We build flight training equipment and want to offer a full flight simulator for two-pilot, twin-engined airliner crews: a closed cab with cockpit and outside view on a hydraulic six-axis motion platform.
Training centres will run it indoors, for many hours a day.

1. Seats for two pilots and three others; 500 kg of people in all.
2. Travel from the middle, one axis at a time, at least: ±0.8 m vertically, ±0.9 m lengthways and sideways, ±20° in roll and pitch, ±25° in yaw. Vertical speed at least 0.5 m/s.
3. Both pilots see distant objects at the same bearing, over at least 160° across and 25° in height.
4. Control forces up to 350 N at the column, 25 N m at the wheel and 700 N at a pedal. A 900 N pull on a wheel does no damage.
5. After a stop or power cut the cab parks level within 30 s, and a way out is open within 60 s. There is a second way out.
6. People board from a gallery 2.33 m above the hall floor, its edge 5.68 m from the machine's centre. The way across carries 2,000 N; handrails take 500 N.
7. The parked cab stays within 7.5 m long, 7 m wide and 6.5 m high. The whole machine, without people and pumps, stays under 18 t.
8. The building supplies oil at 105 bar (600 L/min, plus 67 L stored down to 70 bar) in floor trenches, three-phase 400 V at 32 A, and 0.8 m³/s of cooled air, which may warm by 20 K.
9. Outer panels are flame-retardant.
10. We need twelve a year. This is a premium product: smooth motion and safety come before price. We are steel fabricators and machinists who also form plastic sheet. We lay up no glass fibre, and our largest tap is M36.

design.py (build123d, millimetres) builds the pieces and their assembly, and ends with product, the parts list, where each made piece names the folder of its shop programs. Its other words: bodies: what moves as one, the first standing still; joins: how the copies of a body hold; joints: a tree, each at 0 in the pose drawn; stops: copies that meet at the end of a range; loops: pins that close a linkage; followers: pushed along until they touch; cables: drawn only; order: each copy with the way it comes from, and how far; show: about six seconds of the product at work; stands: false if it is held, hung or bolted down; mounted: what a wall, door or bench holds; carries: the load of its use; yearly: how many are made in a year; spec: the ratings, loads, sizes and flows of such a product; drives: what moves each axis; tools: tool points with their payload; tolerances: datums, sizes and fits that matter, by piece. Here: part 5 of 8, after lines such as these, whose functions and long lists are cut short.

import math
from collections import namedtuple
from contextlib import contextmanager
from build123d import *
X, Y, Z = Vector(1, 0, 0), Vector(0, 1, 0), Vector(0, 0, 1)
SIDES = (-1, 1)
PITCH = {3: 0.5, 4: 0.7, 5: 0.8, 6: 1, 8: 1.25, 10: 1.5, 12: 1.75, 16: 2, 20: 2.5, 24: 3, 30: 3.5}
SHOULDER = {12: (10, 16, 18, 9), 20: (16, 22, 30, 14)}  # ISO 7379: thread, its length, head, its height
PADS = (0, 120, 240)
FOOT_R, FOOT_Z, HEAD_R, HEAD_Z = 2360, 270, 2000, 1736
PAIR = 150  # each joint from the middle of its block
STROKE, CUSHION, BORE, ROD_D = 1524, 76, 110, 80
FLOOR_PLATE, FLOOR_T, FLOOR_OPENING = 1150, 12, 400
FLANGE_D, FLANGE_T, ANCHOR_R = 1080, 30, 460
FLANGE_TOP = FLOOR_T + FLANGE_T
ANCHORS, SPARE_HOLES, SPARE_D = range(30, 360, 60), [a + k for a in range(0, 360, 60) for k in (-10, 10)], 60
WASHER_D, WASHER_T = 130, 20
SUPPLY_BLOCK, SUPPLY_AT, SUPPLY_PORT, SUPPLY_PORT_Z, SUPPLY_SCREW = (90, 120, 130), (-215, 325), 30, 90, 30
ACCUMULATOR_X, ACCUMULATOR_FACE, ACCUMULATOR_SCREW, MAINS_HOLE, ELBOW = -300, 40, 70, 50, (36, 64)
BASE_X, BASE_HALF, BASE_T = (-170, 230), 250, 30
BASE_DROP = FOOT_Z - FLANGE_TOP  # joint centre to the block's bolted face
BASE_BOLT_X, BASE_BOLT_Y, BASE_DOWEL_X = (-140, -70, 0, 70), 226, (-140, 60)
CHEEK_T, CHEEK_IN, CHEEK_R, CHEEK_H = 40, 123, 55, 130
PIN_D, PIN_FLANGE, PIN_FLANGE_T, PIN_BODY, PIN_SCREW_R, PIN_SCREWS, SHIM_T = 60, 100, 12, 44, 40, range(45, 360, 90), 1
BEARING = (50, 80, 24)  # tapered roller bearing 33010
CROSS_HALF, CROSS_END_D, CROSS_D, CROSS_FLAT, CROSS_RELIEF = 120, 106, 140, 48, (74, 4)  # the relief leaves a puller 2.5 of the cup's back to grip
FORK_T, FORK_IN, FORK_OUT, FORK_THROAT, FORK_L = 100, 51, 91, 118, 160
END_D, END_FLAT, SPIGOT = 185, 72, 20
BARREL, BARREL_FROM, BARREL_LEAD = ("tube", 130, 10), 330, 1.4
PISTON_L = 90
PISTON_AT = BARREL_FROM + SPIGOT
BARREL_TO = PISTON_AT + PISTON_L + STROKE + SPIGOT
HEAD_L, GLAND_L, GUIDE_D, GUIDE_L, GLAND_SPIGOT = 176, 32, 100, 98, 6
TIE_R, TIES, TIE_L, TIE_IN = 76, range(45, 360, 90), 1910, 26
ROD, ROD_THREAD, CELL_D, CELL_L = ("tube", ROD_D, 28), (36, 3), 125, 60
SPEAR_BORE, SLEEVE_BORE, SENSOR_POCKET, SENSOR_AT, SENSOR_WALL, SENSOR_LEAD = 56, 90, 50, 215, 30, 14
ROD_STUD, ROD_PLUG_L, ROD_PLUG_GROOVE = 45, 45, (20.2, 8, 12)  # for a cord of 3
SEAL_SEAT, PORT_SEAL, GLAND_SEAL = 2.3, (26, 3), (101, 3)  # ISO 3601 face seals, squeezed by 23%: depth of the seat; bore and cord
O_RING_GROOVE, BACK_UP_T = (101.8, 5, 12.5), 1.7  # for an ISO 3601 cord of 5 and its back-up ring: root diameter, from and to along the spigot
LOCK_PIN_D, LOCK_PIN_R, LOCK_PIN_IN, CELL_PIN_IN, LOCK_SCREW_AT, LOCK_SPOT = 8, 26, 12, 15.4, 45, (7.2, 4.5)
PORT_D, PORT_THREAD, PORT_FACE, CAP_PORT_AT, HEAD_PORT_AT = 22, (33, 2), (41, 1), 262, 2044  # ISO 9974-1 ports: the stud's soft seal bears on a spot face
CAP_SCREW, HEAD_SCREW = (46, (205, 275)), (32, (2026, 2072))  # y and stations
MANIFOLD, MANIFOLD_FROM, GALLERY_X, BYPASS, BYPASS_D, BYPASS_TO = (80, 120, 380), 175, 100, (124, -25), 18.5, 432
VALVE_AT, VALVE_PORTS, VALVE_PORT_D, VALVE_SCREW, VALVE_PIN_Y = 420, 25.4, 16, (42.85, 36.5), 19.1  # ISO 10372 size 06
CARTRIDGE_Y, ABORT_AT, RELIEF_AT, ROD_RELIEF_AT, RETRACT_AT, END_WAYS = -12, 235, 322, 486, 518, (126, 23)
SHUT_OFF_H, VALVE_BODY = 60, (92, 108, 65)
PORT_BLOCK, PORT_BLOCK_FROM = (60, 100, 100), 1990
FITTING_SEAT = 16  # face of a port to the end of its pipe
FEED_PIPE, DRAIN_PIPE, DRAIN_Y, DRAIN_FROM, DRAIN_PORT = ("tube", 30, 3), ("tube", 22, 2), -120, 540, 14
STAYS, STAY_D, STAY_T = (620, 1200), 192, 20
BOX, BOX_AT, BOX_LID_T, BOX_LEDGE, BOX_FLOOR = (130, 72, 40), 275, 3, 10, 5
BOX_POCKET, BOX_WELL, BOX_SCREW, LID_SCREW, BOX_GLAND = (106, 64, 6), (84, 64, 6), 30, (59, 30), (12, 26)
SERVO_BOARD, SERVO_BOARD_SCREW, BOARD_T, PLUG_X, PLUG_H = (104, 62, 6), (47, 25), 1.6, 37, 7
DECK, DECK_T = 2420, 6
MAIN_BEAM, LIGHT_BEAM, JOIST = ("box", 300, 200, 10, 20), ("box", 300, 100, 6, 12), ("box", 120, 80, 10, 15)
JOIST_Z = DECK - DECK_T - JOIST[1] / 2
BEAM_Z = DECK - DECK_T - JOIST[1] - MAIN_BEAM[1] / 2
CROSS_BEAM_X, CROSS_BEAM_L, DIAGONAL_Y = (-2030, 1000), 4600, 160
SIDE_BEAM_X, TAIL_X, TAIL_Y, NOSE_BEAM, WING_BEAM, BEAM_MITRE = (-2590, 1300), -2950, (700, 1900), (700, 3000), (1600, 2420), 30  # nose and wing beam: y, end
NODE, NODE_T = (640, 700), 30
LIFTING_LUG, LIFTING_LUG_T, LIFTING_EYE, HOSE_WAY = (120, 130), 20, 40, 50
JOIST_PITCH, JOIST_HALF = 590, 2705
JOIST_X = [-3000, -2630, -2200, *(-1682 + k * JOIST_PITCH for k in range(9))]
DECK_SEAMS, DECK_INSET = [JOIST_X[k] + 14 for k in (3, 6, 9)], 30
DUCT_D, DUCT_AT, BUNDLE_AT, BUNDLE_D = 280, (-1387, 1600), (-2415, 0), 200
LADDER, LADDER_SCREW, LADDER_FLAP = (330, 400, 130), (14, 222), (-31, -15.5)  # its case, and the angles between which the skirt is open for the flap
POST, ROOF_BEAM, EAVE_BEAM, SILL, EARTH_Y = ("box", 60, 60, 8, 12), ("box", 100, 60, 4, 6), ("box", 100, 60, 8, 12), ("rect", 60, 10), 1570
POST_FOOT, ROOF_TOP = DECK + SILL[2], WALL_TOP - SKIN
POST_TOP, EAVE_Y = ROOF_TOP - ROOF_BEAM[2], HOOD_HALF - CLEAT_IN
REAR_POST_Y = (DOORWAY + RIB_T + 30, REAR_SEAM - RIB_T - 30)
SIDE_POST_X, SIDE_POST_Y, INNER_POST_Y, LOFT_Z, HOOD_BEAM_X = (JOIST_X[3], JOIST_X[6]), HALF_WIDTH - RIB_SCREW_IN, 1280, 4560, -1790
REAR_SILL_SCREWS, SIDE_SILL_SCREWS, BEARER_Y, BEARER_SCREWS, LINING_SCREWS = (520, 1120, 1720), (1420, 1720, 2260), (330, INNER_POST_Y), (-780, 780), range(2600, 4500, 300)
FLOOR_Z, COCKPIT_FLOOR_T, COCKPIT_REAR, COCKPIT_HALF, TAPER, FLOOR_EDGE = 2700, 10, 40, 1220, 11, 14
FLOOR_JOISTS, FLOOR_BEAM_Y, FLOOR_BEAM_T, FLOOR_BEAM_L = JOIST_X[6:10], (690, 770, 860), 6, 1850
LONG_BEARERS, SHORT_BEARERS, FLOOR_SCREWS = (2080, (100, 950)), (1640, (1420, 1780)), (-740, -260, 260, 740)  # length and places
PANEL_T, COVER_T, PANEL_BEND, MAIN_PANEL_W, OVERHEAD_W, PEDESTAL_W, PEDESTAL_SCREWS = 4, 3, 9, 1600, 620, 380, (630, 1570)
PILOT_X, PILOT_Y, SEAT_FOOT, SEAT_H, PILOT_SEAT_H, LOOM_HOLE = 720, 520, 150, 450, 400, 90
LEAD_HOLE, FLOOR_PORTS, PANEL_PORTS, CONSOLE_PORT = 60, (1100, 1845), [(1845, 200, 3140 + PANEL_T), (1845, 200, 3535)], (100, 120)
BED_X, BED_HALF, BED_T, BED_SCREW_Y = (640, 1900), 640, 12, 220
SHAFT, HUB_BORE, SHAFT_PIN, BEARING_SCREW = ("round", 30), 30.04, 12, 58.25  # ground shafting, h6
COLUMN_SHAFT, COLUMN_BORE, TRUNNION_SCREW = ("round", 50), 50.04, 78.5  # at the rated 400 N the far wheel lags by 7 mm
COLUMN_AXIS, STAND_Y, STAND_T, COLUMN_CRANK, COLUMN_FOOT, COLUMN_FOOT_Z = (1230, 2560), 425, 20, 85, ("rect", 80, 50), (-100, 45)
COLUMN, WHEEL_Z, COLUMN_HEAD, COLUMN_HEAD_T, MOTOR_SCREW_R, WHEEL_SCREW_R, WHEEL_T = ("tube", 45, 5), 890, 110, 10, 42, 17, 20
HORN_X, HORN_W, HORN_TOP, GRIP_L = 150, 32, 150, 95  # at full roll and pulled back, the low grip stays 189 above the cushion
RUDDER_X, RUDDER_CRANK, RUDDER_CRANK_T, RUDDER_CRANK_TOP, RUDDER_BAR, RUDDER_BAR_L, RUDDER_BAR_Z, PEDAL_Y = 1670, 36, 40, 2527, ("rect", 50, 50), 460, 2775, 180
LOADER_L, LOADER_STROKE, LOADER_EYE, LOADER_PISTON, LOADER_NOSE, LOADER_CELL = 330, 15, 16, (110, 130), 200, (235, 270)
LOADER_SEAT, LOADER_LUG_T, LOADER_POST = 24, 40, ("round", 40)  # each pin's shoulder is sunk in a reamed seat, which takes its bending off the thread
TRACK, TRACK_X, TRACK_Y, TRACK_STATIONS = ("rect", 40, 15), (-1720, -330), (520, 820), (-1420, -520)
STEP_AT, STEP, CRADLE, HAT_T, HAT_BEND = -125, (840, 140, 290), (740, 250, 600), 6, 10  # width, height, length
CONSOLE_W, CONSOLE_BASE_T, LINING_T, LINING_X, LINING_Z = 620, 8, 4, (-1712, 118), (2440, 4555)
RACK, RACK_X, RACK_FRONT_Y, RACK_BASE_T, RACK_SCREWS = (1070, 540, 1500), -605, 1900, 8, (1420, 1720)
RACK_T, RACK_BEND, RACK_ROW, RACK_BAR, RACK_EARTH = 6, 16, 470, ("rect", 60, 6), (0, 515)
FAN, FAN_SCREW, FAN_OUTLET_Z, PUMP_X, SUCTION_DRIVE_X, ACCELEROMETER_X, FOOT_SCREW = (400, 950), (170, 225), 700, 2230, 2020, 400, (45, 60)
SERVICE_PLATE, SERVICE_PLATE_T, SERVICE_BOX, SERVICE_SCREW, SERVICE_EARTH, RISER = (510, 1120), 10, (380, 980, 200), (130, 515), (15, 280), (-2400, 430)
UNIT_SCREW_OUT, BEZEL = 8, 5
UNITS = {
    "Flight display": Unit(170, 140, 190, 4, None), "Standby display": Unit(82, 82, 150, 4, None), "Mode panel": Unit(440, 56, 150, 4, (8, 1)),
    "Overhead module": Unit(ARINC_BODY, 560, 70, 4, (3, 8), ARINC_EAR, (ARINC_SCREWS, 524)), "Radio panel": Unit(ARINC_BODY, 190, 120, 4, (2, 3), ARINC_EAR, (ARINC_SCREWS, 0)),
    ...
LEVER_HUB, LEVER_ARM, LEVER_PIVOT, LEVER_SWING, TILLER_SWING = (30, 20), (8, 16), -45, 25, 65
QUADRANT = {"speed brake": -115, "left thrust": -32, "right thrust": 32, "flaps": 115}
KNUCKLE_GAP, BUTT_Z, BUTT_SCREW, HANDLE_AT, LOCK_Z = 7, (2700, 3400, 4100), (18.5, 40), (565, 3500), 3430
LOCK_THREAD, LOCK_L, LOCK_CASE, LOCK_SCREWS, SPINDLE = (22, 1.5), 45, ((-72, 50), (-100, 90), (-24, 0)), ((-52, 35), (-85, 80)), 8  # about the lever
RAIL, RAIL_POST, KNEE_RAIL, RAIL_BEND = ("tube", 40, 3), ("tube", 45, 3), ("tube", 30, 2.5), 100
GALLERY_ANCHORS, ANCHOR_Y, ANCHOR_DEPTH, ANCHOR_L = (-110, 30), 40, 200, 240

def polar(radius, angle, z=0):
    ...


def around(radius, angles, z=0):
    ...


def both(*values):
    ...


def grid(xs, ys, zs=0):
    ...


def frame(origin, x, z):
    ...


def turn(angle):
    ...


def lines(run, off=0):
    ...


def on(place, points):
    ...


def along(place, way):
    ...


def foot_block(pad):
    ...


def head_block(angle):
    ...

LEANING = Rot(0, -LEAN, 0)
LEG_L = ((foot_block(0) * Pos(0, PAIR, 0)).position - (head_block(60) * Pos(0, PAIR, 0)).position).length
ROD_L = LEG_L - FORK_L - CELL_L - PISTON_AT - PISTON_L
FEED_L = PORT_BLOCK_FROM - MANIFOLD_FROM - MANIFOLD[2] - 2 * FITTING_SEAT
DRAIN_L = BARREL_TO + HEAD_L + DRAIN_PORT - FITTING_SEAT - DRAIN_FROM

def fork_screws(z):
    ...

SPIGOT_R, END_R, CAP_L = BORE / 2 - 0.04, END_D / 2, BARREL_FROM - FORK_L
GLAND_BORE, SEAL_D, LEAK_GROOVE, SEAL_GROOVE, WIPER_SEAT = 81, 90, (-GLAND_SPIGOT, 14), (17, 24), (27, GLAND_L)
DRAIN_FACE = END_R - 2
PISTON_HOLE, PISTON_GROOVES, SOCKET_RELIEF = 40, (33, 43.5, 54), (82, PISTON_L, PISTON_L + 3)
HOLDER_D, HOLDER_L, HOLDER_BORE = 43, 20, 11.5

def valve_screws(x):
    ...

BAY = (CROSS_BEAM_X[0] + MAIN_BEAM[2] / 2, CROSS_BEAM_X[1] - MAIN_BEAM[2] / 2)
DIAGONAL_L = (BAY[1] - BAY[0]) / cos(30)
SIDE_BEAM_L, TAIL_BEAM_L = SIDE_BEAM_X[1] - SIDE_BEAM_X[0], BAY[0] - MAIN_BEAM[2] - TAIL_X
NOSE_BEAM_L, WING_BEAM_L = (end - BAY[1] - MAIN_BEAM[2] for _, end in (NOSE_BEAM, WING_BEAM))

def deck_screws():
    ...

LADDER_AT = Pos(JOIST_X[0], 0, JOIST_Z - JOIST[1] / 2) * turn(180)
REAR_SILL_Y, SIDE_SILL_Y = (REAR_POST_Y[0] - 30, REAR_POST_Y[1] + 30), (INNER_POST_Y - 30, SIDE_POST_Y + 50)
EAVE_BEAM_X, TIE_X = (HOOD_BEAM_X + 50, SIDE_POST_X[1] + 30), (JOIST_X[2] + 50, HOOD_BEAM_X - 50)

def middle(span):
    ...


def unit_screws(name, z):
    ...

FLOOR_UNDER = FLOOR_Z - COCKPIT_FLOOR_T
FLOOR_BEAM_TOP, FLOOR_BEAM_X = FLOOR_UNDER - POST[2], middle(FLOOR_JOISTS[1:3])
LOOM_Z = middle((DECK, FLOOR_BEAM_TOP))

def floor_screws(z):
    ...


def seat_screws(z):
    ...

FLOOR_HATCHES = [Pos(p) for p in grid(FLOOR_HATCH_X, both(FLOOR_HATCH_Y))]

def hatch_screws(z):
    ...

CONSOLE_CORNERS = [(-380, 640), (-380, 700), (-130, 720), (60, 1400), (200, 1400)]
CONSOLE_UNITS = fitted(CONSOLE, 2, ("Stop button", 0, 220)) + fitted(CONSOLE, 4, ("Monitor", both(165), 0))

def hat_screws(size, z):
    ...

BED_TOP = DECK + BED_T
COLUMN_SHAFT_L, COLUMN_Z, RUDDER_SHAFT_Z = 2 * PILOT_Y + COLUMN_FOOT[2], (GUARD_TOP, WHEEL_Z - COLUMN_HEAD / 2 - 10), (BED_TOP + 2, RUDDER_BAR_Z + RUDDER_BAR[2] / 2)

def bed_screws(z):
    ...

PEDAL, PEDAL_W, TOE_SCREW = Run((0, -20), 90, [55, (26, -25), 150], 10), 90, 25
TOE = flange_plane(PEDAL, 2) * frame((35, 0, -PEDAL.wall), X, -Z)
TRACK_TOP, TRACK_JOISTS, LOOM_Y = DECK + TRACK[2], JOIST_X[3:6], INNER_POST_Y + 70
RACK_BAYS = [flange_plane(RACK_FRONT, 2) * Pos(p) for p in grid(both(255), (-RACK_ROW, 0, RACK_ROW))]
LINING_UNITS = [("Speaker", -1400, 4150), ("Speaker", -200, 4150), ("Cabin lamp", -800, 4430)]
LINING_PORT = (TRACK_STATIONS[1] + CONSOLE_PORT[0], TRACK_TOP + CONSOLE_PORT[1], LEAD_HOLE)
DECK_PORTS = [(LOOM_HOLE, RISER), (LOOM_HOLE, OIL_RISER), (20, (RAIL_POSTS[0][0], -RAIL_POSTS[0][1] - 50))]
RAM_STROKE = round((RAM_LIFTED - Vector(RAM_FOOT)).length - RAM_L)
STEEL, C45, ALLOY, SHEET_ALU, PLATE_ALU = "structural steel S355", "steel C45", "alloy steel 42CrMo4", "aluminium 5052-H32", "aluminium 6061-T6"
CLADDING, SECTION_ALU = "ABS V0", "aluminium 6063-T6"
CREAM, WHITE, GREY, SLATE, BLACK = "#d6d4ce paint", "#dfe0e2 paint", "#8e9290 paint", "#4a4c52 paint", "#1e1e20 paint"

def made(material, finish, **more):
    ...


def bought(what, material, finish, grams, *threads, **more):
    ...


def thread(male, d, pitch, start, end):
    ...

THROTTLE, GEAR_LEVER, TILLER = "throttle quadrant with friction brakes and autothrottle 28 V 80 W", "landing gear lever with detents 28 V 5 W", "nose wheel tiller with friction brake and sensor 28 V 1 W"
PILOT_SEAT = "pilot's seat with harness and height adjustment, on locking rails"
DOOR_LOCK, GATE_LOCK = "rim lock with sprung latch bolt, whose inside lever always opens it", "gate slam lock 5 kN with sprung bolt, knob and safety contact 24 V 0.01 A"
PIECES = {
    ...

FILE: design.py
    "Wheel rotor": bought("geared torque motor with encoder and torque sensor, 48 V 200 W, 30 N m", C45, "steel", 1700,
                          *(thread(False, 5, PITCH[5], p, p - Z * 12) for p in around(WHEEL_SCREW_R, PIN_SCREWS, 60))),
    "Loader barrel": bought("servo cylinder 32/16 x 30 with valve, position sensor and load cell, 105 bar", C45, GREY, 4600),
    "Loader rod": bought("servo cylinder 32/16 x 30 with valve, position sensor and load cell, 105 bar", C45, "chrome", 750),
    "Seat": bought("crew seat with harness, on its base", PLATE_ALU, "#56607a fabric", 55000),
    "Seat base": bought(PILOT_SEAT, PLATE_ALU, "aluminium", 11000),
    "Pilot seat": bought(PILOT_SEAT, PLATE_ALU, "#56607a fabric", 52000),
    "Toe brake": bought("toe brake pad with load cell, 28 V 0.02 A", PLATE_ALU, "black rubber", 250, *(thread(False, 6, PITCH[6], p, p + Z * 12) for p in grid(0, both(TOE_SCREW)))),

    "Wheel grip": bought("control wheel grip", "rubber", "black rubber", 110),
    "Projector": bought("three-tube calligraphic projector 230 V 1200 W", PLATE_ALU, "#33353a paint", 200000),
    "Fan unit": bought("supply fan 0.8 m3/s with filter and four-way plenum, 230 V 750 W", "galvanised steel DX51D", "zinc steel", 70000),
    "Exhaust fan": bought("exhaust fan 0.8 m3/s with four-way plenum, 230 V 750 W", "galvanised steel DX51D", "zinc steel", 65000),
    "Vacuum pump": bought("side channel blower 45 m3/h, three-phase 230 V 200 W", "aluminium A380", "aluminium", 7000),
    "Suction drive": bought("enclosed frequency inverter 230 V for a 200 W motor, with PID input and sensor supply", PLATE_ALU, SLATE, 1600),
    "Vacuum breaker": bought("sprung vacuum relief valve M33x2 with filter, opens at 10 mbar, 45 m3/h at 14 mbar", PLATE_ALU, "aluminium", 320, thread(True, *PORT_THREAD, Z * 0, Z * 12)),
    "Bleed filter": bought("sintered breather M16x1.5", "sintered bronze", "bronze", 40, thread(True, 16, 1.5, Z * 0, Z * 10)),
    "Accelerometer": bought("three-axis accelerometer 2 g, 24 V 0.05 A", PLATE_ALU, "aluminium", 600),
    "Service box": bought("terminal enclosure with hose bulkheads and cable grips", "mild steel S235", GREY, 32000),
    "Escape ladder": bought("roll-out escape ladder 5 m for 300 kg, in its case with flap and pull handle", SHEET_ALU, WHITE, 11000),
    **{name: bought(what, PLATE_ALU, finish, grams) for name, what, finish, grams in (
        ("Flight display", "flight display unit 28 V 90 W", BLACK, 9000), ("Mode panel", "autopilot mode control panel 28 V 25 W", "#6b5a48 paint", 4500),
        ("Overhead module", "overhead switch module 28 V 30 W", "#6b5a48 paint", 5000), ("Radio panel", "radio control panel 28 V 15 W", "#6b5a48 paint", 2500),
        ("Flight computer", "control display unit 28 V 60 W", BLACK, 7000), ("Standby display", "standby attitude, speed and height display 28 V 15 W", BLACK, 1600),
        ("Throttle unit", THROTTLE, "#6b5a48 paint", 22800), ("Thrust lever", THROTTLE, "aluminium", 330), ("Quadrant lever", THROTTLE, "aluminium", 270),
        ("Gear lever unit", GEAR_LEVER, "#6b5a48 paint", 1400), ("Gear lever", GEAR_LEVER, "aluminium", 150), ("Tiller unit", TILLER, "#6b5a48 paint", 1500), ("Tiller", TILLER, BLACK, 350),
        ("Stop button", "emergency stop button on its plate, two NC contacts, 24 V 6 A", "#c0281e plastic", 180), ("Monitor", "touch monitor 19 inch, 24 V 40 W", BLACK, 8000),
        ("Speaker", "loudspeaker 8 ohm 100 W", BLACK, 4000), ("Cabin lamp", "cabin lamp 24 V 18 W", "#f2f0e6 plastic", 1200),
        ("Smoke detector", "smoke detector 24 V 0.02 A", "#f2f0e6 plastic", 180), ("Card bin", "19 inch subrack 3U with backplane and card guides", "aluminium", 2400),
        ("Mains unit", "19 inch distribution unit 400 V 32 A with breakers, contactors and safety relay", SLATE, 45000),
        ("Power supply", "19 inch power supply 230 V to 24 V 20 A and 28 V 40 A", SLATE, 55000), ("Sound amplifier", "19 inch amplifier 4 x 100 W, 230 V", SLATE, 35000),
        ("Loader controller", "19 inch servo controller, three valve and two motor channels, 230 V 600 W", SLATE, 35000),
        ("Projector drive", "19 inch deflection and high voltage unit 230 V 1500 W", SLATE, 55000), ("Symbol generator", "19 inch symbol generator 230 V 300 W", SLATE, 35000))},
    "Wide washer": bought("wide washer ISO 7093 for M8, 8.4 x 24 x 2", "mild steel S235", "zinc steel", 6),
    "Thrust washer": bought("dry thrust washer 12 x 24 x 1.5", "sintered bronze", "bronze", 4),
    "Crew door": made("plywood", CREAM),
    "Hinge frame leaf": bought("butt hinge 120 x 32", "stainless steel 304", "stainless steel", 170),
    "Hinge door leaf": bought("butt hinge 120 x 32", "stainless steel 304", "stainless steel", 100),
    "Escape panel": made("plywood", CREAM),
    "Escape gasket": bought("push-out panel gasket for 25 mm, joined to a ring", "rubber EPDM", "#77747a rubber", 540),
    "Lever rose": bought("round rose 54 for a door lever", "PA6", "black plastic", 20),
    "Lever handle": bought("door lever for an 8 mm square spindle", "aluminium A380", BLACK, 140, thread(False, 6, PITCH[6], (0, -11, 20), (0, -4, 20))),
    "Lock cylinder": bought("lock cylinder M22x1.5 with escutcheon", "zinc", "black plastic", 130, thread(True, *LOCK_THREAD, Z * 0, Z * -LOCK_L)),
    "Door lock": bought(DOOR_LOCK, "zinc", "aluminium", 700, thread(False, *LOCK_THREAD, *grid(0, LOCK_Z - HANDLE_AT[1], (0, -22)))),
    "Door bolt": bought(DOOR_LOCK, C45, "zinc steel", 250),
    "Inner lever": bought(DOOR_LOCK, C45, BLACK, 300),
    "Door keeper": bought("lock keeper with door stop and bolt contact 24 V 0.01 A", "zinc", "aluminium", 350),
    "Slam latch": bought("flush paddle slam latch 82 x 118 with sprung bolt and inside release", "PA6-GF30", "black plastic", 220),
    "Latch bolt": bought("flush paddle slam latch 82 x 118 with sprung bolt and inside release", C45, "zinc steel", 140),
    "Gate lock": bought(GATE_LOCK, C45, "zinc steel", 900),
    "Gate bolt": bought(GATE_LOCK, C45, "zinc steel", 140),
    **{name: made(CLADDING, CREAM) for name in ("Right service door", "Left service door", "Lower door arm", "Upper door arm", "Latch keeper")},
    "Hinge bracket": made(STEEL, "zinc steel"),
    **{name: made(STEEL, SLATE) for name in ("Gate hoop", "Rear hoop", "Corner hoop", "Wall rail", "Gate frame", "First knee rail", "Rear knee rail", "Corner knee rail", "Wall knee rail",
                                             "Gate knee rail", "Rail post", "Rail socket", "Rail foot", "Post lug", "Gate lug", "Kick plate", "Gate striker", "Gate tongue")},
    **{name: made(STEEL, WHITE) for name in ("Right girder", "Left girder", "Bridge tube", "Post block", "Hinge bar", "Ram clevis", "Ram hanger", "Gallery tie", "Power unit plate")},
    **{name: made(STEEL, SLATE) for name in ("Bridge rail", "Bridge post", "Rear bridge knee", "Middle bridge knee", "Front bridge knee", "Gallery foot", "Gallery post",
                                             "Hinge gusset", "Stub rail", "Post strap", "Mast foot")},
    **{name: made(STEEL, "#b4b4b0 paint") for name in ("Mast", "Saddle", "Saddle cheek")},
    "Bridge deck": made(STEEL, "#85857f paint"),
    "Hinge bush": bought("sintered bronze bush 20 x 25 x 15", "sintered bronze", "bronze", 20),
    "Gallery anchor": bought(f"resin anchor stud M16 x {ANCHOR_L} grade 8.8", C45, "zinc steel", 320, thread(True, 16, PITCH[16], Z * -ANCHOR_DEPTH, Z * (ANCHOR_L - ANCHOR_DEPTH))),
    "Bridge power unit": bought("hydraulic power unit 400 V 750 W, 105 bar 3.6 L/min, with 2 L accumulator, delayed normally open lowering valve and hand pump", STEEL, SLATE, 26000),
    "Ram barrel": bought(f"hydraulic cylinder 50/28 x {RAM_STROKE} with holding valve and end switches", STEEL, SLATE, 11000),
    "Ram rod": bought(f"hydraulic cylinder 50/28 x {RAM_STROKE} with holding valve and end switches", C45, "chrome", 3800),
}

# ---------------------------------------------------------------- putting it together, in the order of the shop floor
PLACES, BODIES, JOINS, JOINTS, LOOPS, STOPS, DRIVES, CABLES, MOUNTED = {}, {"ground": []}, [], [], [], [], [], [], []
BENCHES, CARRIER = [[]], ["ground"]


def copies(piece, shape):
    return [Part(shape.wrapped.Moved(place.wrapped)) for place in PLACES[piece]]


def place(piece, at):
    PLACES.setdefault(piece, []).append(at)
    name = f"{piece}-{len(PLACES[piece])}"
    BODIES.setdefault(CARRIER[-1], []).append(name)
    return name


def step(names, way, travel, *then):
    way = way.normalized()
    BENCHES[-1].append({"put": names, **({"path": [way * travel, *then]} if then else {"from": way, "travel": travel})})


def put(piece, at, way=Z, travel=100, *then, **joins):
    """One copy, which comes from way; joins name the copies that it is welded, glued or pressed to."""
    name = place(piece, at)
    step([name], way, travel, *then)
    JOINS.extend([name, other, kind] for kind, others in joins.items() for other in ([others] if isinstance(others, str) else others))
    return name


def screws(d, length, at, points, way=Z, kind="Screw", then=()):
    """Screws whose heads bear at points of the frame at, and look along its way. The whole machine shakes: every thread in metal gets medium locking compound."""
    size = f"{d}x{length}" if kind in ("Tapping screw", "Wood screw", "Shoulder screw") else f"M{d}x{length}"
    if kind == "Shoulder screw":
        m, threaded = SHOULDER[d][:2]
        entry = bought(f"shoulder screw ISO 7379 {size} M{m}", ALLOY, "blackened steel", round(d * d * (length + 2.2 * d) / 160), thread(True, m, PITCH[m], Z * -length, Z * -(length + threaded)))
    elif d > 20:
        entry = bought(f"socket head cap screw {size} grade 10.9", ALLOY, "blackened steel", 350, thread(True, d, PITCH[d], Z * 0, Z * -length))
    else:
        entry = {"bought": {"Screw": "ISO4762", "Button screw": "ISO7380", "Set screw": "ISO4026", "Tapping screw": "TAPPING", "Wood screw": "WOOD"}[kind] + " " + size}
    PIECES[f"{kind} {size}"] = entry
    names = [place(f"{kind} {size}", at * Plane(p, z_dir=way).location) for p in points]
    step(names, along(at, way), length + 2 + (SHOULDER[d][1] if kind == "Shoulder screw" else 0), *then)
    return names


def nuts(d, at, points, way, *then, kind="Nut"):
    PIECES[name := f"{kind} M{d}"] = {"bought": {"Nut": "ISO4032", "Lock nut": "ISO4035"}[kind] + f" M{d}"}
    step([place(name, at * Plane(p, z_dir=way).location) for p in points], along(at, way), d + 2, *then)


def earth(at, length=12, *then):
    """A lug under a screw of its own, on a spot that is masked from paint. Gives the end of its wire and a point beyond."""
    put("Earth lug", at, Z, 10, *then)
    screws(6, length, at, [Z * 2], then=then)
    return on(at, [(26, 0, 4), (56, 0, 6)])


def grommet(hole, sheet, at, way, holder):
    PIECES[name := f"Grommet {hole}x{sheet}"] = bought(f"snap-in cable grommet for a {hole} hole in {sheet} mm sheet", "rubber", "black rubber", hole // 6)
    put(name, Plane(at, z_dir=way).location, way, sheet + 5, snap=holder)


def tube_plug(section, at, way, tube):
    _, d, wall = section
    PIECES[name := f"Tube plug {d}x{wall}"] = bought(f"ribbed tube plug {d} x {wall}", "HDPE", "#4a4c52 plastic", round(d * d / 220))
    put(name, Plane(at, z_dir=way).location, way, 20, press=tube)


def plug_ends(run, at, tube):
    path = at * UPRIGHT * Wire(lines(run))
    for end, side in enumerate(SIDES):
        tube_plug(RAIL, path @ end, (path % end) * side, tube)


@contextmanager
def body(name):
    CARRIER.append(name)
    yield
    CARRIER.pop()


@contextmanager
def aside(name, way, travel, *then):
    """What is put within is built on a bench, and then goes in as one."""
    BENCHES.append([])
    yield
    steps = BENCHES.pop()
    BENCHES[-1].append({"group": name, "steps": steps})
    step(["@" + name], way, travel, *then)


def hinge(name, fixed, moving, at, axis, **more):
    JOINTS.append({"name": name, "type": "hinge", "on": fixed, "moves": moving, "at": at, "axis": axis, **more})


def cable(d, *through, finish="black rubber"):
    CABLES.append({"d": d, "finish": finish, "through": [[name, on(at, [point])[0], along(at, way).normalized()] for name, at, point, way in through]})


def sided(side, at, across="y"):
    """A place on the right side (-1) as it is, or its mirror image on the left (1), for a piece that is symmetric across its own x, y or z."""
    if side < 0:
        return at
    origin, x, z = (Vector(v.X, -v.Y, v.Z) for v in (at.position, along(at, X), along(at, Z)))
    return frame(origin, -x if across == "x" else x, -z if across == "z" else z)


HAND = {-1: "Right", 1: "Left"}
HERE = Location()
UPRIGHT = Plane.XZ.location  # stands a plate up, its y along z

def o_ring(size, at, way):
    PIECES[name := "O-ring {}x{}".format(*size)] = {"bought": "ORING {}x{}".format(*size), "material": "rubber NBR"}
    put(name, at, way, 20)


def weld_block(at):
    """A joint block about its two joint centres; it is welded in a jig, and each pair of bores is then finished in line. Gives its base."""
    up = along(at, Z)
    base = put("Block base", at * Pos(0, 0, BASE_T / 2 - BASE_DROP), up)
    webs = [put("Block web", at * Pos(0, y, 0) * UPRIGHT, up, weld=base) for y in both(PAIR)]
    for side in SIDES:
        put("Block cheek", at * LEANING * frame(X * side * (CHEEK_IN + CHEEK_T / 2), Y * side, X * side), along(at * LEANING, Z + X * side), weld=webs)
    return base


def fit_cross(at, name, block_body, fork_body):
    """A cross (swinging about x of at) with its four bearings; each cup is pressed in by its own rim."""
    with body(name):
        cross = put("Cross", at * frame(Z * 0, -Z, X))
        put("Grease nipple", at * frame(Z * -CROSS_D / 2, X, -Z), along(at, -Z), 10)
        for axis, face, carrier in ((X, CROSS_HALF, block_body), (Y, CROSS_FLAT, fork_body)):
            for side in SIDES:
                seat = at * frame(axis * side * (face - BEARING[2]), Z, axis * side)
                cup = place("Bearing cup", seat)
                with body(carrier):
                    cone = place("Bearing cone", seat)
                step([cup, cone], along(seat, Z), 30)
                JOINS.append([cup, cross, "press"])


def fit_pins(at, axis, face):
    for side in SIDES:
        seat = at * frame(axis * side * (face + SHIM_T), Z, axis * side)
        out = along(seat, Z)
        level = [Vector(out.X, out.Y) * 600] if axis == X else []
        step([place("Pin shim", seat * Pos(0, 0, -SHIM_T / 2) * turn(half)) for half in (0, 180)], out, 20, *level)
        put("Joint pin", seat, out, 69, *level)
        screws(8, 25, seat, around(PIN_SCREW_R, PIN_SCREWS, PIN_FLANGE_T), then=level)


def fit_valves(n, leg):
    """Manifold, feed pipe and port block go on as one; valves and junction box follow."""
    out, across, up = (along(leg, v) for v in (X, Y, Z))
    top, end, middle = END_FLAT + MANIFOLD[0], MANIFOLD_FROM + MANIFOLD[2], END_FLAT + MANIFOLD[0] / 2
    with aside(f"pipework {n}", out, 80):
        put("Manifold", leg)
        put("Plug M27", leg * frame((GALLERY_X, 0, MANIFOLD_FROM), X, -Z), -up, 15)
        put("Plug M20", leg * frame((*BYPASS, MANIFOLD_FROM), X, -Z), -up, 15)
        step([place("Plug M14", leg * Pos(p)) for p in grid(END_WAYS[0], both(END_WAYS[1]), end)], up, 15)
        union = put("Pipe union", leg * Pos(GALLERY_X, 0, end), up, 20)
        pipe = put("Feed pipe", leg * Pos(GALLERY_X, 0, end + FITTING_SEAT + FEED_L / 2), up, 30, crimp=union)  # the pipes' joins are cutting rings, drawn tight by their nuts
        with aside(f"port block {n}", up, 30):
            put("Port block", leg)
            put("Pipe union", leg * frame((GALLERY_X, 0, PORT_BLOCK_FROM), Y, -Z), -up, 20, crimp=pipe)
        for station in (CAP_PORT_AT, HEAD_PORT_AT):
            o_ring(PORT_SEAL, leg * frame((END_FLAT + SEAL_SEAT / 2, 0, station), Z, X), -out)
    screws(10, 100, leg, grid(top, both(CAP_SCREW[0]), CAP_SCREW[1]), X)
    screws(10, 75, leg, grid(END_FLAT + PORT_BLOCK[0], both(HEAD_SCREW[0]), HEAD_SCREW[1]), X)
    for side in SIDES:
        put("Hose elbow", leg * frame((middle, side * MANIFOLD[1] / 2, VALVE_AT), Z, Y * side), across * side, 20)
    put("Relief valve", leg * frame((top, CARTRIDGE_Y, RELIEF_AT), -Z, X), out, 45)
    put("Rod relief valve", leg * frame((top, CARTRIDGE_Y, ROD_RELIEF_AT), -Z, X), out, 45)
    put("Abort valve", leg * frame((top, CARTRIDGE_Y, ABORT_AT), -Z, X), out, 45)
    put("Retract valve", leg * frame((top, -CARTRIDGE_Y, RETRACT_AT), Z, X), out, 130)
    put("Shut-off valve", leg * frame((top, 0, VALVE_AT), -Z, X), out)
    put("Servo valve", leg * frame((top + SHUT_OFF_H, 0, VALVE_AT), -Z, X), out)
    screws(10, 140, leg, valve_screws(top + SHUT_OFF_H + VALVE_BODY[2]), X)
    box = leg * frame((middle, MANIFOLD[1] / 2, BOX_AT), Z, Y)
    put("Junction box", box, across)
    screws(5, 12, box, grid(both(BOX_SCREW), 0, BOX_FLOOR), kind="Button screw")
    for point in grid(both(BOX[0] / 2), both(BOX_GLAND[0]), BOX_GLAND[1]):
        put("Cable gland", box * frame(point, Y, X * point.X), up * point.X, 10, across * 300)
    put("Servo board", box * Pos(0, 0, BOX_LEDGE), across, 40)
    screws(3, 8, box, grid(both(SERVO_BOARD_SCREW[0]), both(SERVO_BOARD_SCREW[1]), BOX_LEDGE + BOARD_T))
    put("Junction lid", box * Pos(0, 0, BOX[2] + BOX_LID_T / 2), across)
    screws(4, 12, box, grid(both(LID_SCREW[0]), both(LID_SCREW[1]), BOX[2] + BOX_LID_T))


def build_cylinder(n, leg, top):
    """From fork to fork; leg and top are the frames of the lower and the upper one."""
    up, rod, gland_at = along(leg, Z), f"rod {n}", BARREL_TO + HEAD_L
    groove, backing = middle(O_RING_GROOVE[1:]) + BACK_UP_T / 2, O_RING_GROOVE[1] + BACK_UP_T / 2
    piston = top * frame(Z * (LEG_L - PISTON_AT), X, -Z)
    put("Cap", leg * Pos(0, 0, FORK_L))
    put("Back-up ring", leg * Pos(0, 0, BARREL_FROM + backing), up, 20)
    o_ring((101, 5), leg * Pos(0, 0, BARREL_FROM + groove), up)
    put("Position sensor", leg * Pos(0, 0, SENSOR_AT), -up, 1750)
    put("Cable gland", leg * frame((0, END_R, FORK_L + SENSOR_LEAD), Z, Y), along(leg, Y), 10)
    put("Fork", leg, -up, 20)
    screws(12, 60, leg, fork_screws(FORK_THROAT), -Z)
    put("Barrel", leg * Pos(0, 0, (BARREL_FROM + BARREL_TO) / 2), up, 1600)
    for station in STAYS:
        put("Pipe stay", leg * Pos(0, 0, station), up, BARREL_TO + STAY_T - station)
    screws(8, 30, leg, grid(-BARREL[1] / 2 - 30, 0, STAYS), -X, "Set screw")
    with body(rod), aside(f"piston and rod {n}", up, 1750):
        tube = put("Rod", top * Pos(0, 0, FORK_L + CELL_L + ROD_L / 2))
        with aside(f"rod plug {n}", up, ROD_STUD + ROD_PLUG_L + 5):
            plug = leg * Pos(0, 0, LEG_L - FORK_L - CELL_L - ROD_STUD - ROD_PLUG_L)
            put("Rod plug", plug)
            o_ring((20, 3), plug * Pos(0, 0, middle(ROD_PLUG_GROOVE[1:])), -up)
        put("Dowel 8x24", piston * Pos(LOCK_PIN_R, 0, PISTON_L - LOCK_PIN_IN), -up, 20, press=tube)
        put("Piston", piston, -up)
        spear = put("Spear", piston, -up, 140)
        put("Lock screw", piston * frame((LOCK_SPOT[1] - PISTON_HOLE / 2, 0, LOCK_SCREW_AT), Z, -X), along(piston, -X), 45)
        holder = put("Magnet holder", leg * Pos(0, 0, PISTON_AT - CUSHION), -up, HOLDER_L + 2, press=spear)
        put("Ring magnet", leg * Pos(0, 0, PISTON_AT - CUSHION), -up, 10, glue=holder)
    with aside(f"head {n}", up, 280):
        head = put("Head", leg * Pos(0, 0, BARREL_TO))
        put("Back-up ring", leg * Pos(0, 0, BARREL_TO - backing), -up, 20)
        o_ring((101, 5), leg * Pos(0, 0, BARREL_TO - groove), -up)
        put("Rod guide", leg * Pos(0, 0, gland_at - GLAND_SPIGOT - GUIDE_L), up, 110, press=head)
        o_ring(GLAND_SEAL, leg * Pos(0, 0, gland_at - SEAL_SEAT / 2), up)
    with aside(f"gland {n}", up, 80):
        gland = put("Gland", leg * Pos(0, 0, gland_at))
        put("Rod seal", leg * Pos(0, 0, gland_at + SEAL_GROOVE[1] - 6.3), up, 20)
        put("Wiper", leg * Pos(0, 0, gland_at + WIPER_SEAT[0]), up, 10, press=gland)
        elbow = put("Drain elbow", leg * frame((0, -DRAIN_FACE, gland_at + DRAIN_PORT), -Z, -Y), along(leg, -Y), 20)
    step([place("Tie rod", leg * Pos(p)) for p in around(TIE_R, TIES, BARREL_FROM - TIE_IN + TIE_L)], up, TIE_L)
    step([place("Nut M16", leg * Pos(p) * turn(15)) for p in around(TIE_R, TIES, gland_at + GLAND_L)], up, 30)
    put("Drain pipe", leg * Pos(0, DRAIN_Y, DRAIN_FROM + DRAIN_L / 2), -up, DRAIN_L, crimp=elbow)
    with body(rod):
        put("Load cell", top * Pos(0, 0, FORK_L), up, 50)
        put("Dowel 8x80", top * frame((LOCK_PIN_R, 0, FORK_L + CELL_L + CELL_PIN_IN), X, -Z), up, 85)
        put("Fork", top, up, 20)
        screws(12, 60, top, fork_screws(FORK_THROAT), -Z)
    fit_valves(n, leg)


def joint_frames(at, toward):
    """Of the cross and of the fork in a joint at, whose leg points toward."""
    swing = along(at, X)
    tilt = toward.cross(swing)
    return frame(at.position, swing, swing.cross(tilt)), frame(at.position, tilt.cross(toward), toward)


# Floor pads
for pad in PADS:
    at = turn(pad) * Pos(FOOT_R, 0, 0)
    MOUNTED.append(put("Floor plate", at * Pos(0, 0, FLOOR_T / 2)))
    MOUNTED += [place("Anchor stud", at * Pos(p)) for p in around(ANCHOR_R, ANCHORS)]
    step(MOUNTED[-len(ANCHORS):], Z, 20)
    flange = put("Floor flange", at * Pos(0, 0, FLOOR_T + FLANGE_T / 2))
    step([place("Anchor washer", at * Pos(p)) for p in around(ANCHOR_R, ANCHORS, FLANGE_TOP + WASHER_T / 2)], Z, 60)
    step([place("Nut M30", at * Pos(p)) for p in around(ANCHOR_R, ANCHORS, FLANGE_TOP + WASHER_T)], Z, 40)
    for x in BASE_DOWEL_X:
        put("Dowel 16x50", at * Pos(x, 0, FLANGE_TOP - 25), Z, 30, press=flange)
    with aside(f"lower block {pad}", Z, 100):
        weld_block(foot_block(pad))
    screws(24, 55, at, grid(BASE_BOLT_X, both(BASE_BOLT_Y), FLANGE_TOP + BASE_T))
    for side in SIDES:
        stand = at * Pos(SUPPLY_AT[0], side * SUPPLY_AT[1], FLANGE_TOP)
        put("Supply block", stand)
        screws(10, 150, stand, grid(both(SUPPLY_SCREW), 0, SUPPLY_BLOCK[2]))
        step([place("Pipe union", stand * frame(p, Z, -X)) for p in grid(-SUPPLY_BLOCK[0] / 2, both(SUPPLY_PORT), SUPPLY_PORT_Z)], along(at, -X), 20)
        step([place("Hose elbow", stand * frame(p, -Z, X)) for p in grid(SUPPLY_BLOCK[0] / 2, both(SUPPLY_PORT), SUPPLY_PORT_Z)], along(at, X), 20, Z * 150)

# Legs
LEGS, HEAD_JOINTS = {}, {}
for n, (pad, side) in enumerate(((pad, side) for pad in PADS for side in SIDES), 1):
    foot, head = (b * LEANING * Pos(0, side * PAIR, 0) for b in (foot_block(pad), head_block(pad + 60 * side)))
    way = (head.position - foot.position).normalized()
    (low_cross, leg), (high_cross, top) = joint_frames(foot, way), joint_frames(head, -way)
    low, barrel, rod, high = f"lower cross {n}", f"barrel {n}", f"rod {n}", f"upper cross {n}"
    with body(barrel), aside(f"leg {n}", along(low_cross, Z), 300):
        build_cylinder(n, leg, top)
        with aside(low, -way, 200):
            fit_cross(low_cross, low, "ground", barrel)
        fit_pins(leg, Y, FORK_OUT)
        with aside(high, way, 200):
            fit_cross(high_cross, high, "cab", rod)
        with body(rod):
            fit_pins(top, Y, FORK_OUT)
    fit_pins(foot, X, CHEEK_IN + CHEEK_T)
    LEGS[n] = (turn(pad) * Pos(FOOT_R, 0, 0), side, leg, top)
    HEAD_JOINTS.setdefault((pad + 60 * side) % 360, []).append(head)
    hinge(f"foot swing {n}", "ground", low, foot.position, along(foot, X))
    hinge(f"foot tilt {n}", low, barrel, foot.position, along(leg, Y))
    JOINTS.append({"name": f"leg {n}", "type": "turn-slide", "on": barrel, "moves": rod, "at": foot.position + way * BARREL_TO, "axis": way, "range": {"slide": [0, STROKE], "turn": [-90, 90]}})  # the rod turns freely
    hinge(f"head tilt {n}", rod, high, head.position, along(top, Y))
    if n == 1:
        hinge("head swing 1", high, "cab", head.position, along(head, X))
    else:
        LOOPS += [{"between": [high, "cab"], "at": pin, "axis": along(head, X)} for pin in on(head, grid(both(CROSS_HALF - BEARING[2] / 2), 0))]
    STOPS += [{"joint": f"leg {n}.slide", "at": at, "between": [f"Piston-{n}", f"{end}-{n}"]} for at, end in ((0, "Cap"), (STROKE, "Head"))]
    DRIVES.append({"joint": f"leg {n}.slide", "by": [f"Barrel-{n}", f"Piston-{n}"], "rated": 66000, "peak": 99700, "speed": 600})  # 70 and 105 bar on 95 cm2

# What stands round the feet
for number, pad in enumerate(PADS):
    at = turn(pad) * Pos(FOOT_R, 0, FLANGE_TOP)
    with aside(f"accumulator {pad}", Z, 100):
        put("Accumulator", at * Pos(ACCUMULATOR_X, 0, 0))
        put("Hose elbow", at * frame((ACCUMULATOR_X + ACCUMULATOR_FACE, 0, SUPPLY_PORT_Z), -Z, X), along(at, X), 20)
    screws(10, 40, at, grid(ACCUMULATOR_X, both(ACCUMULATOR_SCREW), 20), kind="Button screw")
    put("Boot", foot_block(pad), along(at, X + Z), 200, glue=f"Block cheek-{2 * number + 2}")  # it peels off its self-adhesive hook-and-loop tape

# Upper blocks; all that follows rides on them
CARRIER.append("cab")
for angle, pair in HEAD_JOINTS.items():
    with aside(f"upper block {angle}", along(head_block(angle) * LEANING, -Z), 200):
        weld_block(head_block(angle))
    for head in pair:
        fit_pins(head, X, CHEEK_IN + CHEEK_T)

# Platform frame: MIG welded on stands, drilled and tapped afterwards through the decks and what stands on them, then craned by its four lugs onto the upper blocks
with aside("platform frame", Z, 100):
    cross_beams = [put("Cross beam", frame((CROSS_BEAM_X[0], 0, BEAM_Z), Z, Y))]
    diagonals = [put("Diagonal beam", sided(s, frame(Vector(BAY[0], -DIAGONAL_Y, BEAM_Z) + polar(DIAGONAL_L / 2, -30), polar(1, -120), polar(1, -30))), X, weld=cross_beams) for s in SIDES]
    cross_beams.append(put("Cross beam", frame((CROSS_BEAM_X[1], 0, BEAM_Z), Z, Y), X, weld=diagonals))
    for angle, beams in ((180, [cross_beams[0], *diagonals]), (300, [cross_beams[1], diagonals[0]]), (60, [cross_beams[1], diagonals[1]])):
        put("Node plate", head_block(angle) * Pos(0, 0, -BASE_DROP - NODE_T / 2), -Z, weld=beams)
    side_beams = [put("Side beam", frame((sum(SIDE_BEAM_X) / 2, s * (CROSS_BEAM_L + LIGHT_BEAM[2]) / 2, BEAM_Z), Z, X), Y * s, weld=cross_beams) for s in SIDES]
    for side, beam in zip(SIDES, side_beams):
        for x in CROSS_BEAM_X:
            put("Lifting lug", Pos(x, side * (CROSS_BEAM_L / 2 + LIGHT_BEAM[2]), BEAM_Z + 60) * turn(90 * side) * UPRIGHT, Y * side, weld=beam)
    tail_beams = [put("Tail beam", frame((TAIL_X + TAIL_BEAM_L / 2, y, BEAM_Z), Z, -X), -X, weld=cross_beams[0]) for y in both(*TAIL_Y)]
    nose_beams = [put("Nose beam", frame((NOSE_BEAM[1] - NOSE_BEAM_L / 2, y, BEAM_Z), Z, X), X, weld=cross_beams[1]) for y in both(NOSE_BEAM[0])]
    wing_beams = [put("Wing beam", frame((WING_BEAM[1] - WING_BEAM_L / 2, y, BEAM_Z), Z, X), X, weld=cross_beams[1]) for y in both(WING_BEAM[0])]
    joists = [("Tail joist", tail_beams), ("Walkway joist", tail_beams + side_beams), ("Joist", tail_beams + side_beams), *[("Joist", side_beams + diagonals)] * 5,
              *((name, nose_beams + wing_beams) for name in ("Column joist", "Pedal joist", "Mirror joist")), ("Nose joist", nose_beams)]
    for x, (name, beams) in zip(JOIST_X, joists):
        put(name, frame((x, 0, JOIST_Z), Z, Y), weld=beams)
    put("Service plate", Pos(*BUNDLE_AT, JOIST_Z - (JOIST[1] + SERVICE_PLATE_T) / 2), -Z, weld=["Walkway joist-1", "Joist-1"])
    for number, angle in enumerate((180, 300, 60), 1):
        for x in BASE_DOWEL_X:
            put("Dowel 16x50", head_block(angle) * Pos(x, 0, -BASE_DROP - 25), -Z, 30, press=f"Node plate-{number}")
for angle in HEAD_JOINTS:
    screws(24, 55, head_block(angle), grid(BASE_BOLT_X, both(BASE_BOLT_Y), BASE_T - BASE_DROP), then=[polar(600, angle)])
platform_earth = earth(Pos(*BUNDLE_AT, JOIST_Z - JOIST[1] / 2) * Pos(*SERVICE_EARTH) * turn(90), 8)
for side in SIDES:
    grommet(HOSE_WAY, MAIN_BEAM[3], (CROSS_BEAM_X[0] + side * MAIN_BEAM[2] / 2, 0, BEAM_Z), X * side, cross_beams[0])

for side in SIDES:
    decks = [put(name, sided(side, Pos(0, 0, DECK - DECK_T / 2), "z")) for name in ("Walkway deck", "Cabin deck", "Cockpit deck", "Nose deck")]
    for d, (x, y) in DECK_PORTS:
        grommet(d, DECK_T, (x, side * y, DECK), Z, decks[sum(x > seam for seam in DECK_SEAMS)])
    screws(10, 16, HERE, [(p.X, -side * p.Y, DECK) for p in deck_screws()], kind="Button screw")

LEVERS = {"Throttle unit": [(joint, "Thrust lever" if "thrust" in joint else "Quadrant lever", Vector(x, 0, LEVER_PIVOT), X, LEVER_SWING) for joint, x in QUADRANT.items()],
          "Gear lever unit": [("gear lever", "Gear lever", Z * LEVER_PIVOT, X, LEVER_SWING)], "Tiller unit": [("{} tiller", "Tiller", Z * 0, Z, TILLER_SWING)]}


def fit_units(at, units, *then):
    for name, seat in ((name, at * place) for name, place in units):
        unit, names = UNITS[name], [place(name, seat)]
        for joint, piece, pivot, axis, swing in LEVERS.get(name, ()):
            joint = joint.format(HAND[1 if seat.position.Y > 0 else -1].lower())
            with body(joint):
                names.append(place(piece, seat * Pos(pivot)))
            hinge(joint, "cab", joint, on(seat, [pivot])[0], along(seat, axis), range=both(swing), holds_by=[names[0], names[-1]])
            STOPS.extend({"joint": joint, "at": end, "between": [names[0], names[-1]]} for end in both(swing))
        step(names, along(seat, Z), unit.depth + 5, *then)
        screws(unit.screw, unit.screw + BEZEL + 1, seat, unit_screws(name, BEZEL), then=then)


def fit_bearing(at, shaft_body, travel=20):
    names = [place("Bearing housing", at)]
    with body(shaft_body):
        step([*names, place("Bearing insert", at)], along(at, Z), travel)
    screws(10, 25, at, grid(both(BEARING_SCREW), 0, 14))


def lock_bearing(at):
    screws(6, 8, at, [(0, SHAFT[1] / 2 + 8, 37)], Y, "Set screw")


def fit_loader(name, control, eye, axis):
    """It lies behind the crank's eye, and its two pins go in along axis."""
    at, barrel, rod = frame(eye - X * LOADER_L, axis.cross(X), X), f"{name} barrel", f"{name} rod"
    with body(barrel):
        pair = [place("Loader barrel", at)]
    with body(rod):
        pair.append(place("Loader rod", at))
    step(pair, Z, 100)
    screws(12, LOADER_EYE + LOADER_SEAT, at, [Y * LOADER_EYE / 2], Y, "Shoulder screw")
    with body(control):
        screws(12, LOADER_EYE + LOADER_SEAT, at, [(0, LOADER_EYE / 2, LOADER_L)], Y, "Shoulder screw")
    hinge(f"{name} foot", "cab", barrel, at.position, axis)
    JOINTS.append({"name": name, "type": "slide", "on": barrel, "moves": rod, "at": at.position + X * (LOADER_NOSE - 30), "axis": X, "range": both(LOADER_STROKE)})
    LOOPS.append({"between": [rod, control], "at": eye, "axis": axis})
    STOPS.extend({"joint": name, "at": end, "between": pair} for end in both(LOADER_STROKE))
    DRIVES.append({"joint": name, "by": pair, "rated": 4200, "peak": 6300, "speed": 150})  # 70 and 105 bar on the 6 cm2 of its rod side


def fit_seat(at):
    put("Seat", at)
    for end in SIDES:
        screws(8, 20, at, grid(end * SEAT_FOOT, both(SEAT_FOOT), 12), then=[X * end * 120])

# Under the walkway, where the bundle ends
SERVICE_AT = Pos(*BUNDLE_AT, JOIST_Z - JOIST[1] / 2 - SERVICE_PLATE_T) * Rot(180, 0, 0)
put("Service box", SERVICE_AT, -Z, 20, X * -700)
screws(10, 16, SERVICE_AT, grid(*map(both, SERVICE_SCREW), 6), kind="Button screw")
put("Escape ladder", LADDER_AT, -Z, 200)
screws(10, 16, LADDER_AT, grid(*map(both, LADDER_SCREW), -6), -Z, "Button screw")

# Instructor's station, racks and fans
put("Step", Pos(STEP_AT, 0, DECK) * turn(90))
screws(6, 12, Pos(STEP_AT, 0, DECK) * turn(90), hat_screws(STEP, HAT_T), kind="Button screw")
for y in both(*TRACK_Y):
    put("Seat track", frame((middle(TRACK_X), y, DECK + TRACK[2] / 2), Y, X))
screws(10, 40, HERE, grid(TRACK_JOISTS, both(*TRACK_Y), TRACK_TOP), kind="Button screw")
*stations_aft, DESK = (Pos(p) for p in grid(TRACK_STATIONS, both(middle(TRACK_Y)), TRACK_TOP))
with aside("console", Z, 100):
    base = put("Console base", DESK * Pos(0, 0, CONSOLE_BASE_T / 2))
    cheeks = [put("Console cheek", DESK * Pos(0, y) * UPRIGHT, weld=base) for y in both((CONSOLE_W + COVER_T) / 2)]
    put("Console face", DESK, weld=cheeks)
    put("Console back", DESK * frame(X * (CONSOLE_CORNERS[-1][0] + COVER_T / 2), Y, X), X, weld=[base, *cheeks])
    grommet(LEAD_HOLE, COVER_T, *on(DESK, [(CONSOLE_PORT[0], CONSOLE_W / 2 + COVER_T, CONSOLE_PORT[1])]), Y, cheeks[1])
    fit_units(DESK, CONSOLE_UNITS)
screws(8, 20, DESK, seat_screws(CONSOLE_BASE_T))
for at in stations_aft:
    fit_seat(at)
RACK_UNITS = {-1: ("Mains unit", "Power supply", "Symbol generator", "Loader controller", "Sound amplifier", "Symbol generator"),
              1: ("Symbol generator", "Power supply", "Symbol generator") + ("Projector drive",) * 3}
RACK_FRONTS, RACK_EARTHS = {}, {}
for side in SIDES:
    stand = Pos(RACK_X, side * RACK_FRONT_Y, DECK) * turn(90 + 90 * side)
    RACK_FRONTS[side] = front = stand * frame(Z * (RACK_BASE_T + RACK[2] / 2), X, Y)
    with aside(f"{HAND[side].lower()} rack", Z, 100):
        rack = put("Rack front", front)
        for end in SIDES:
            put("Rack bar", stand * frame((0, RACK_T + RACK_BAR[1] / 2, RACK_BASE_T + (RACK[2] + end * RACK_ROW) / 2), Y, X), along(stand, Y), RACK[1], weld=rack)
            put("Rack base", stand * Pos(0, 0, RACK_BASE_T + RACK[2] / 2 + end * (RACK[2] + RACK_BASE_T) / 2), Z * end, weld=rack)
    screws(10, 25, HERE, grid(JOIST_X[4:6], [side * y for y in RACK_SCREWS], DECK + RACK_BASE_T), then=[Z * 1440, Y * -side * 500])
    RACK_EARTHS[side] = earth(Pos(on(stand, [(*RACK_EARTH, RACK_BASE_T)])[0]) * turn(180), 8, Z * 1440, Y * -side * 500)
    fit_units(front, zip(RACK_UNITS[side], RACK_BAYS))
    fan = Pos(DUCT_AT[0], side * DUCT_AT[1], DECK)
    put("Fan unit" if side > 0 else "Exhaust fan", fan)
    screws(6, 12, fan, grid(*map(both, FAN_SCREW), 4), kind="Button screw")

# Cabin frame, MIG welded and screwed down through the deck
with aside("cabin frame", Z, 100):
    level = ROOF_TOP - ROOF_BEAM[2] / 2
    hood_beam = put("Hood beam", frame((HOOD_BEAM_X, 0, level), X, -Y))
    ties = [put("Roof tie", frame((middle(TIE_X), y, level), Y, X), -X, weld=hood_beam) for y in both(*REAR_POST_Y)]
    rear_beam = put("Rear roof beam", frame((JOIST_X[2], 0, level), X, -Y), -X, weld=ties)
    side_posts = {}
    for side in SIDES:
        posts = [put("Wall post", sided(side, Pos(JOIST_X[2], -y, middle((POST_FOOT, POST_TOP))) * turn(angle), "x"), -Z, weld=rear_beam) for y, angle in zip(REAR_POST_Y, (0, 180))]
        put("Rear sill", sided(side, frame((JOIST_X[2], -middle(REAR_SILL_Y), DECK + SILL[2] / 2), X, -Y), "x"), -Z, weld=posts)
        eave = put("Eave beam", frame((middle(EAVE_BEAM_X), side * EAVE_Y, level), Y, X), X, weld=hood_beam)
        for x in SIDE_POST_X:
            side_posts[x, side] = put("Wall post", Pos(x, side * SIDE_POST_Y, middle((POST_FOOT, POST_TOP))) * turn(90), -Z, weld=eave)
    loft_beams = [put("Loft beam", frame((x, 0, LOFT_Z + ROOF_BEAM[1] / 2), Z, Y), -Z, 200, weld=[side_posts[x, s] for s in SIDES]) for x in SIDE_POST_X]
    for y in both(*BEARER_Y):
        put("Loft bearer", frame((middle(SIDE_POST_X), y, LOFT_Z + ROOF_BEAM[1] - POST[1] / 2), Y, X), weld=loft_beams)
    for x, beam in zip(SIDE_POST_X, loft_beams):
        for side in SIDES:
            post = put("Inner post", sided(side, Pos(x, -INNER_POST_Y, middle((POST_FOOT, LOFT_Z))), "x"), -Z, weld=beam)
            put("Side sill", sided(side, frame((x, -middle(SIDE_SILL_Y), DECK + SILL[2] / 2), X, -Y), "x"), -Z, weld=[post, side_posts[x, side]])
            if x == SIDE_POST_X[1]:
                put("Bulkhead", sided(side, Pos(x, 0, 0) * turn(-90) * UPRIGHT, "z"), X, weld=[post, side_posts[x, side]])
for x, ys in ((JOIST_X[2], REAR_SILL_SCREWS), *((x, SIDE_SILL_SCREWS) for x in SIDE_POST_X)):
    screws(10, 30, HERE, grid(x, both(*ys), POST_FOOT), then=[X * (-200 if x < 0 else 200)])
FRAME_EARTHS = {side: earth(Pos(SIDE_POST_X[0], side * EARTH_Y, POST_FOOT) * turn(180), 8, Z * 20, X * -200) for side in SIDES}
for side in SIDES:
    face = side * (INNER_POST_Y - POST[1] / 2 - LINING_T)
    lining = put("Lining", Pos(0, face + side * LINING_T / 2) * UPRIGHT, -X, 2500)
    grommet(LINING_PORT[2], LINING_T, (LINING_PORT[0], face, LINING_PORT[1]), Y * -side, lining)
    screws(8, 16, HERE, grid(SIDE_POST_X, face, LINING_SCREWS), Y * -side, "Button screw")
    fit_units(HERE, [(name, frame((x, face, z), X * side, Y * -side)) for name, x, z in LINING_UNITS])

TRUNNION = Pos(COLUMN_AXIS[0], 0, COLUMN_AXIS[1])
pitch_eye = on(TRUNNION, [(0, -PILOT_Y - (COLUMN_FOOT[2] + LOADER_EYE) / 2, -COLUMN_CRANK)])[0]
rudder_eyes = {side: Vector(RUDDER_X, side * (PILOT_Y - RUDDER_CRANK), RUDDER_CRANK_TOP + LOADER_EYE / 2) for side in SIDES}
with aside("control bed", Z, 100):
    bed = put("Control bed", Pos(0, 0, DECK + BED_T / 2))
    put("Loader lug", Pos(pitch_eye + Vector(-LOADER_L, (LOADER_EYE + LOADER_LUG_T) / 2)) * UPRIGHT, weld=bed)
    for side in SIDES:
        put("Shaft stand", TRUNNION * Pos(0, side * STAND_Y) * UPRIGHT, weld=bed)
        put("Loader post", Pos(RUDDER_X - LOADER_L, rudder_eyes[side].Y, middle((BED_TOP, RUDDER_CRANK_TOP))), weld=bed)
screws(10, 30, HERE, bed_screws(BED_TOP))
for side in SIDES:
    pedals, at = f"{HAND[side].lower()} pedals", Pos(RUDDER_X, side * PILOT_Y) * turn(90 - 90 * side)
    fit_bearing(at * Pos(0, 0, BED_TOP), pedals)
    with body(pedals):
        with aside(f"{HAND[side].lower()} rudder shaft", Z, 50):
            shaft = put("Rudder shaft", at * Pos(0, 0, middle(RUDDER_SHAFT_Z)))
            put("Rudder crank", at * Pos(0, 0, RUDDER_CRANK_TOP - RUDDER_CRANK_T / 2) * turn(-90), -Z, weld=shaft)
        lock_bearing(at * Pos(0, 0, BED_TOP))
    hinge(pedals, "cab", pedals, at.position + Z * BED_TOP, Z)
    fit_loader(f"{HAND[side].lower()} pedal loader", pedals, rudder_eyes[side], Z)
trunnions = [TRUNNION * frame(Y * side * (STAND_Y + STAND_T / 2), X * -side, Y * side) for side in SIDES]
for at in trunnions:
    pair = [place("Trunnion housing", at)]
    with body("columns"):
        step([*pair, place("Trunnion insert", at)], Z, 150)
    screws(16, 35, at, grid(both(TRUNNION_SCREW), 0, 18))
with body("columns"):
    shaft = put("Column shaft", TRUNNION * frame(Z * 0, X, Y), Y, COLUMN_SHAFT_L)
    for side, trunnion in zip(SIDES, trunnions):
        screws(10, 10, trunnion, [(0, COLUMN_SHAFT[1] / 2 + 10, 47)], Y, "Set screw")
        at = TRUNNION * Pos(0, side * PILOT_Y)
        with aside(f"{HAND[side].lower()} column", Y * side, 60):
            foot = put("Column foot", at * turn(180))
            guard = put("Column guard", at * UPRIGHT, weld=foot)
            column = put("Column", at * Pos(0, 0, middle(COLUMN_Z)), weld=guard)
            put("Column head", at * frame(Z * WHEEL_Z, -Y, -X), weld=column)
        put("Spring pin 12x80", at * frame(X * -COLUMN_FOOT[1] / 2, Y, X), -X, 85, press=shaft)
hinge("columns", "cab", "columns", trunnions[0].position, Y)
fit_loader("column loader", "columns", pitch_eye, -Y)

# Cockpit floor and what stands on it
for piece, x in (("Accelerometer", ACCELEROMETER_X), ("Suction drive", SUCTION_DRIVE_X), ("Vacuum pump", PUMP_X)):
    put(piece, Pos(x, 0, DECK))
    screws(6, 12, Pos(x, 0, DECK), grid(*map(both, FOOT_SCREW), 4), kind="Button screw")
with aside("cockpit floor frame", Z, 1170, X * 200):
    beams = [put("Floor beam", Pos(FLOOR_BEAM_X, 0) * turn(-90))]
    bearers = [put(piece, frame((x, 0, FLOOR_UNDER - POST[2] / 2), X, -Y), weld=beams)
               for piece, (_, places) in (("Long floor bearer", LONG_BEARERS), ("Short floor bearer", SHORT_BEARERS)) for x in places]
    beams.append(put("Floor beam", Pos(FLOOR_BEAM_X, 0) * turn(90), -Z, weld=bearers))
    for side, beam in zip(SIDES, beams):
        for x in (-JOIST_PITCH, 0, JOIST_PITCH):
            grommet(LOOM_HOLE, FLOOR_BEAM_T, (FLOOR_BEAM_X + x, side * FLOOR_BEAM_Y[1], LOOM_Z), Y * side, beam)
for y in both(TRACK_Y[1]):
    screws(10, 25, HERE, grid(FLOOR_JOISTS, y, DECK + FLOOR_BEAM_T))
put("Cockpit floor", Pos(0, 0, FLOOR_Z - COCKPIT_FLOOR_T / 2), Z, 870, X * 200)
screws(8, 20, HERE, floor_screws(FLOOR_Z), kind="Button screw")
for at in FLOOR_HATCHES:
    put("Floor hatch", at * Pos(0, 0, FLOOR_Z + PANEL_T / 2))
    screws(6, 12, at, hatch_screws(FLOOR_Z + PANEL_T), kind="Button screw")
for x in FLOOR_PORTS:
    grommet(LEAD_HOLE, COCKPIT_FLOOR_T, (x, 0, FLOOR_Z), Z, "Cockpit floor-1")
WHEEL_HUBS = {side: TRUNNION * frame((COLUMN_HEAD_T / 2, side * PILOT_Y, WHEEL_Z), -Y, -X) for side in SIDES}
for number, (side, hub) in enumerate(WHEEL_HUBS.items(), 1):
    pedals, wheel, at = f"{HAND[side].lower()} pedals", f"{HAND[side].lower()} wheel", Pos(RUDDER_X, side * PILOT_Y)
    fit_bearing(at * Pos(0, 0, FLOOR_Z), pedals, 110)
    with body(pedals):
        lock_bearing(at * Pos(0, 0, FLOOR_Z))
        with aside(pedals, Z, 60):
            bar = put("Rudder bar", at * frame(Z * RUDDER_BAR_Z, X, -Y))
            for y in both(PEDAL_Y):
                put("Pedal", at * Pos(-RUDDER_BAR[1] / 2, y, RUDDER_BAR_Z), -X, weld=bar)
            for toe in (pedal * TOE for pedal in PLACES["Pedal"][-2:]):
                put("Toe brake", toe, along(toe, Z), 20)
                screws(6, 20, toe, grid(0, both(TOE_SCREW), -PEDAL.wall), -Z)
        put("Spring pin 12x50", at * frame((-25, 0, RUDDER_BAR_Z), Y, X), X, 55, press=f"Rudder shaft-{number}")
    with body("columns"):
        motor = [place("Wheel motor", hub)]
        with body(wheel):
            motor.append(place("Wheel rotor", hub))
        step(motor, X, 70)
        screws(6, 20, hub, around(MOTOR_SCREW_R, PIN_SCREWS, COLUMN_HEAD_T))
    with body(wheel):
        horns = put("Control wheel", hub * Pos(0, 0, 60 + WHEEL_T / 2), -X)
        for x in both(HORN_X):
            put("Wheel grip", hub * frame((x, HORN_TOP, 60 + WHEEL_T / 2), X, Y), glue=horns)
        screws(5, 30, hub, around(WHEEL_SCREW_R, PIN_SCREWS, 60 + WHEEL_T))
    hinge(wheel, "columns", wheel, hub.position, X, range=[-65, 65])
    DRIVES.append({"joint": wheel, "by": motor, "rated": 30, "peak": 60, "speed": 300})
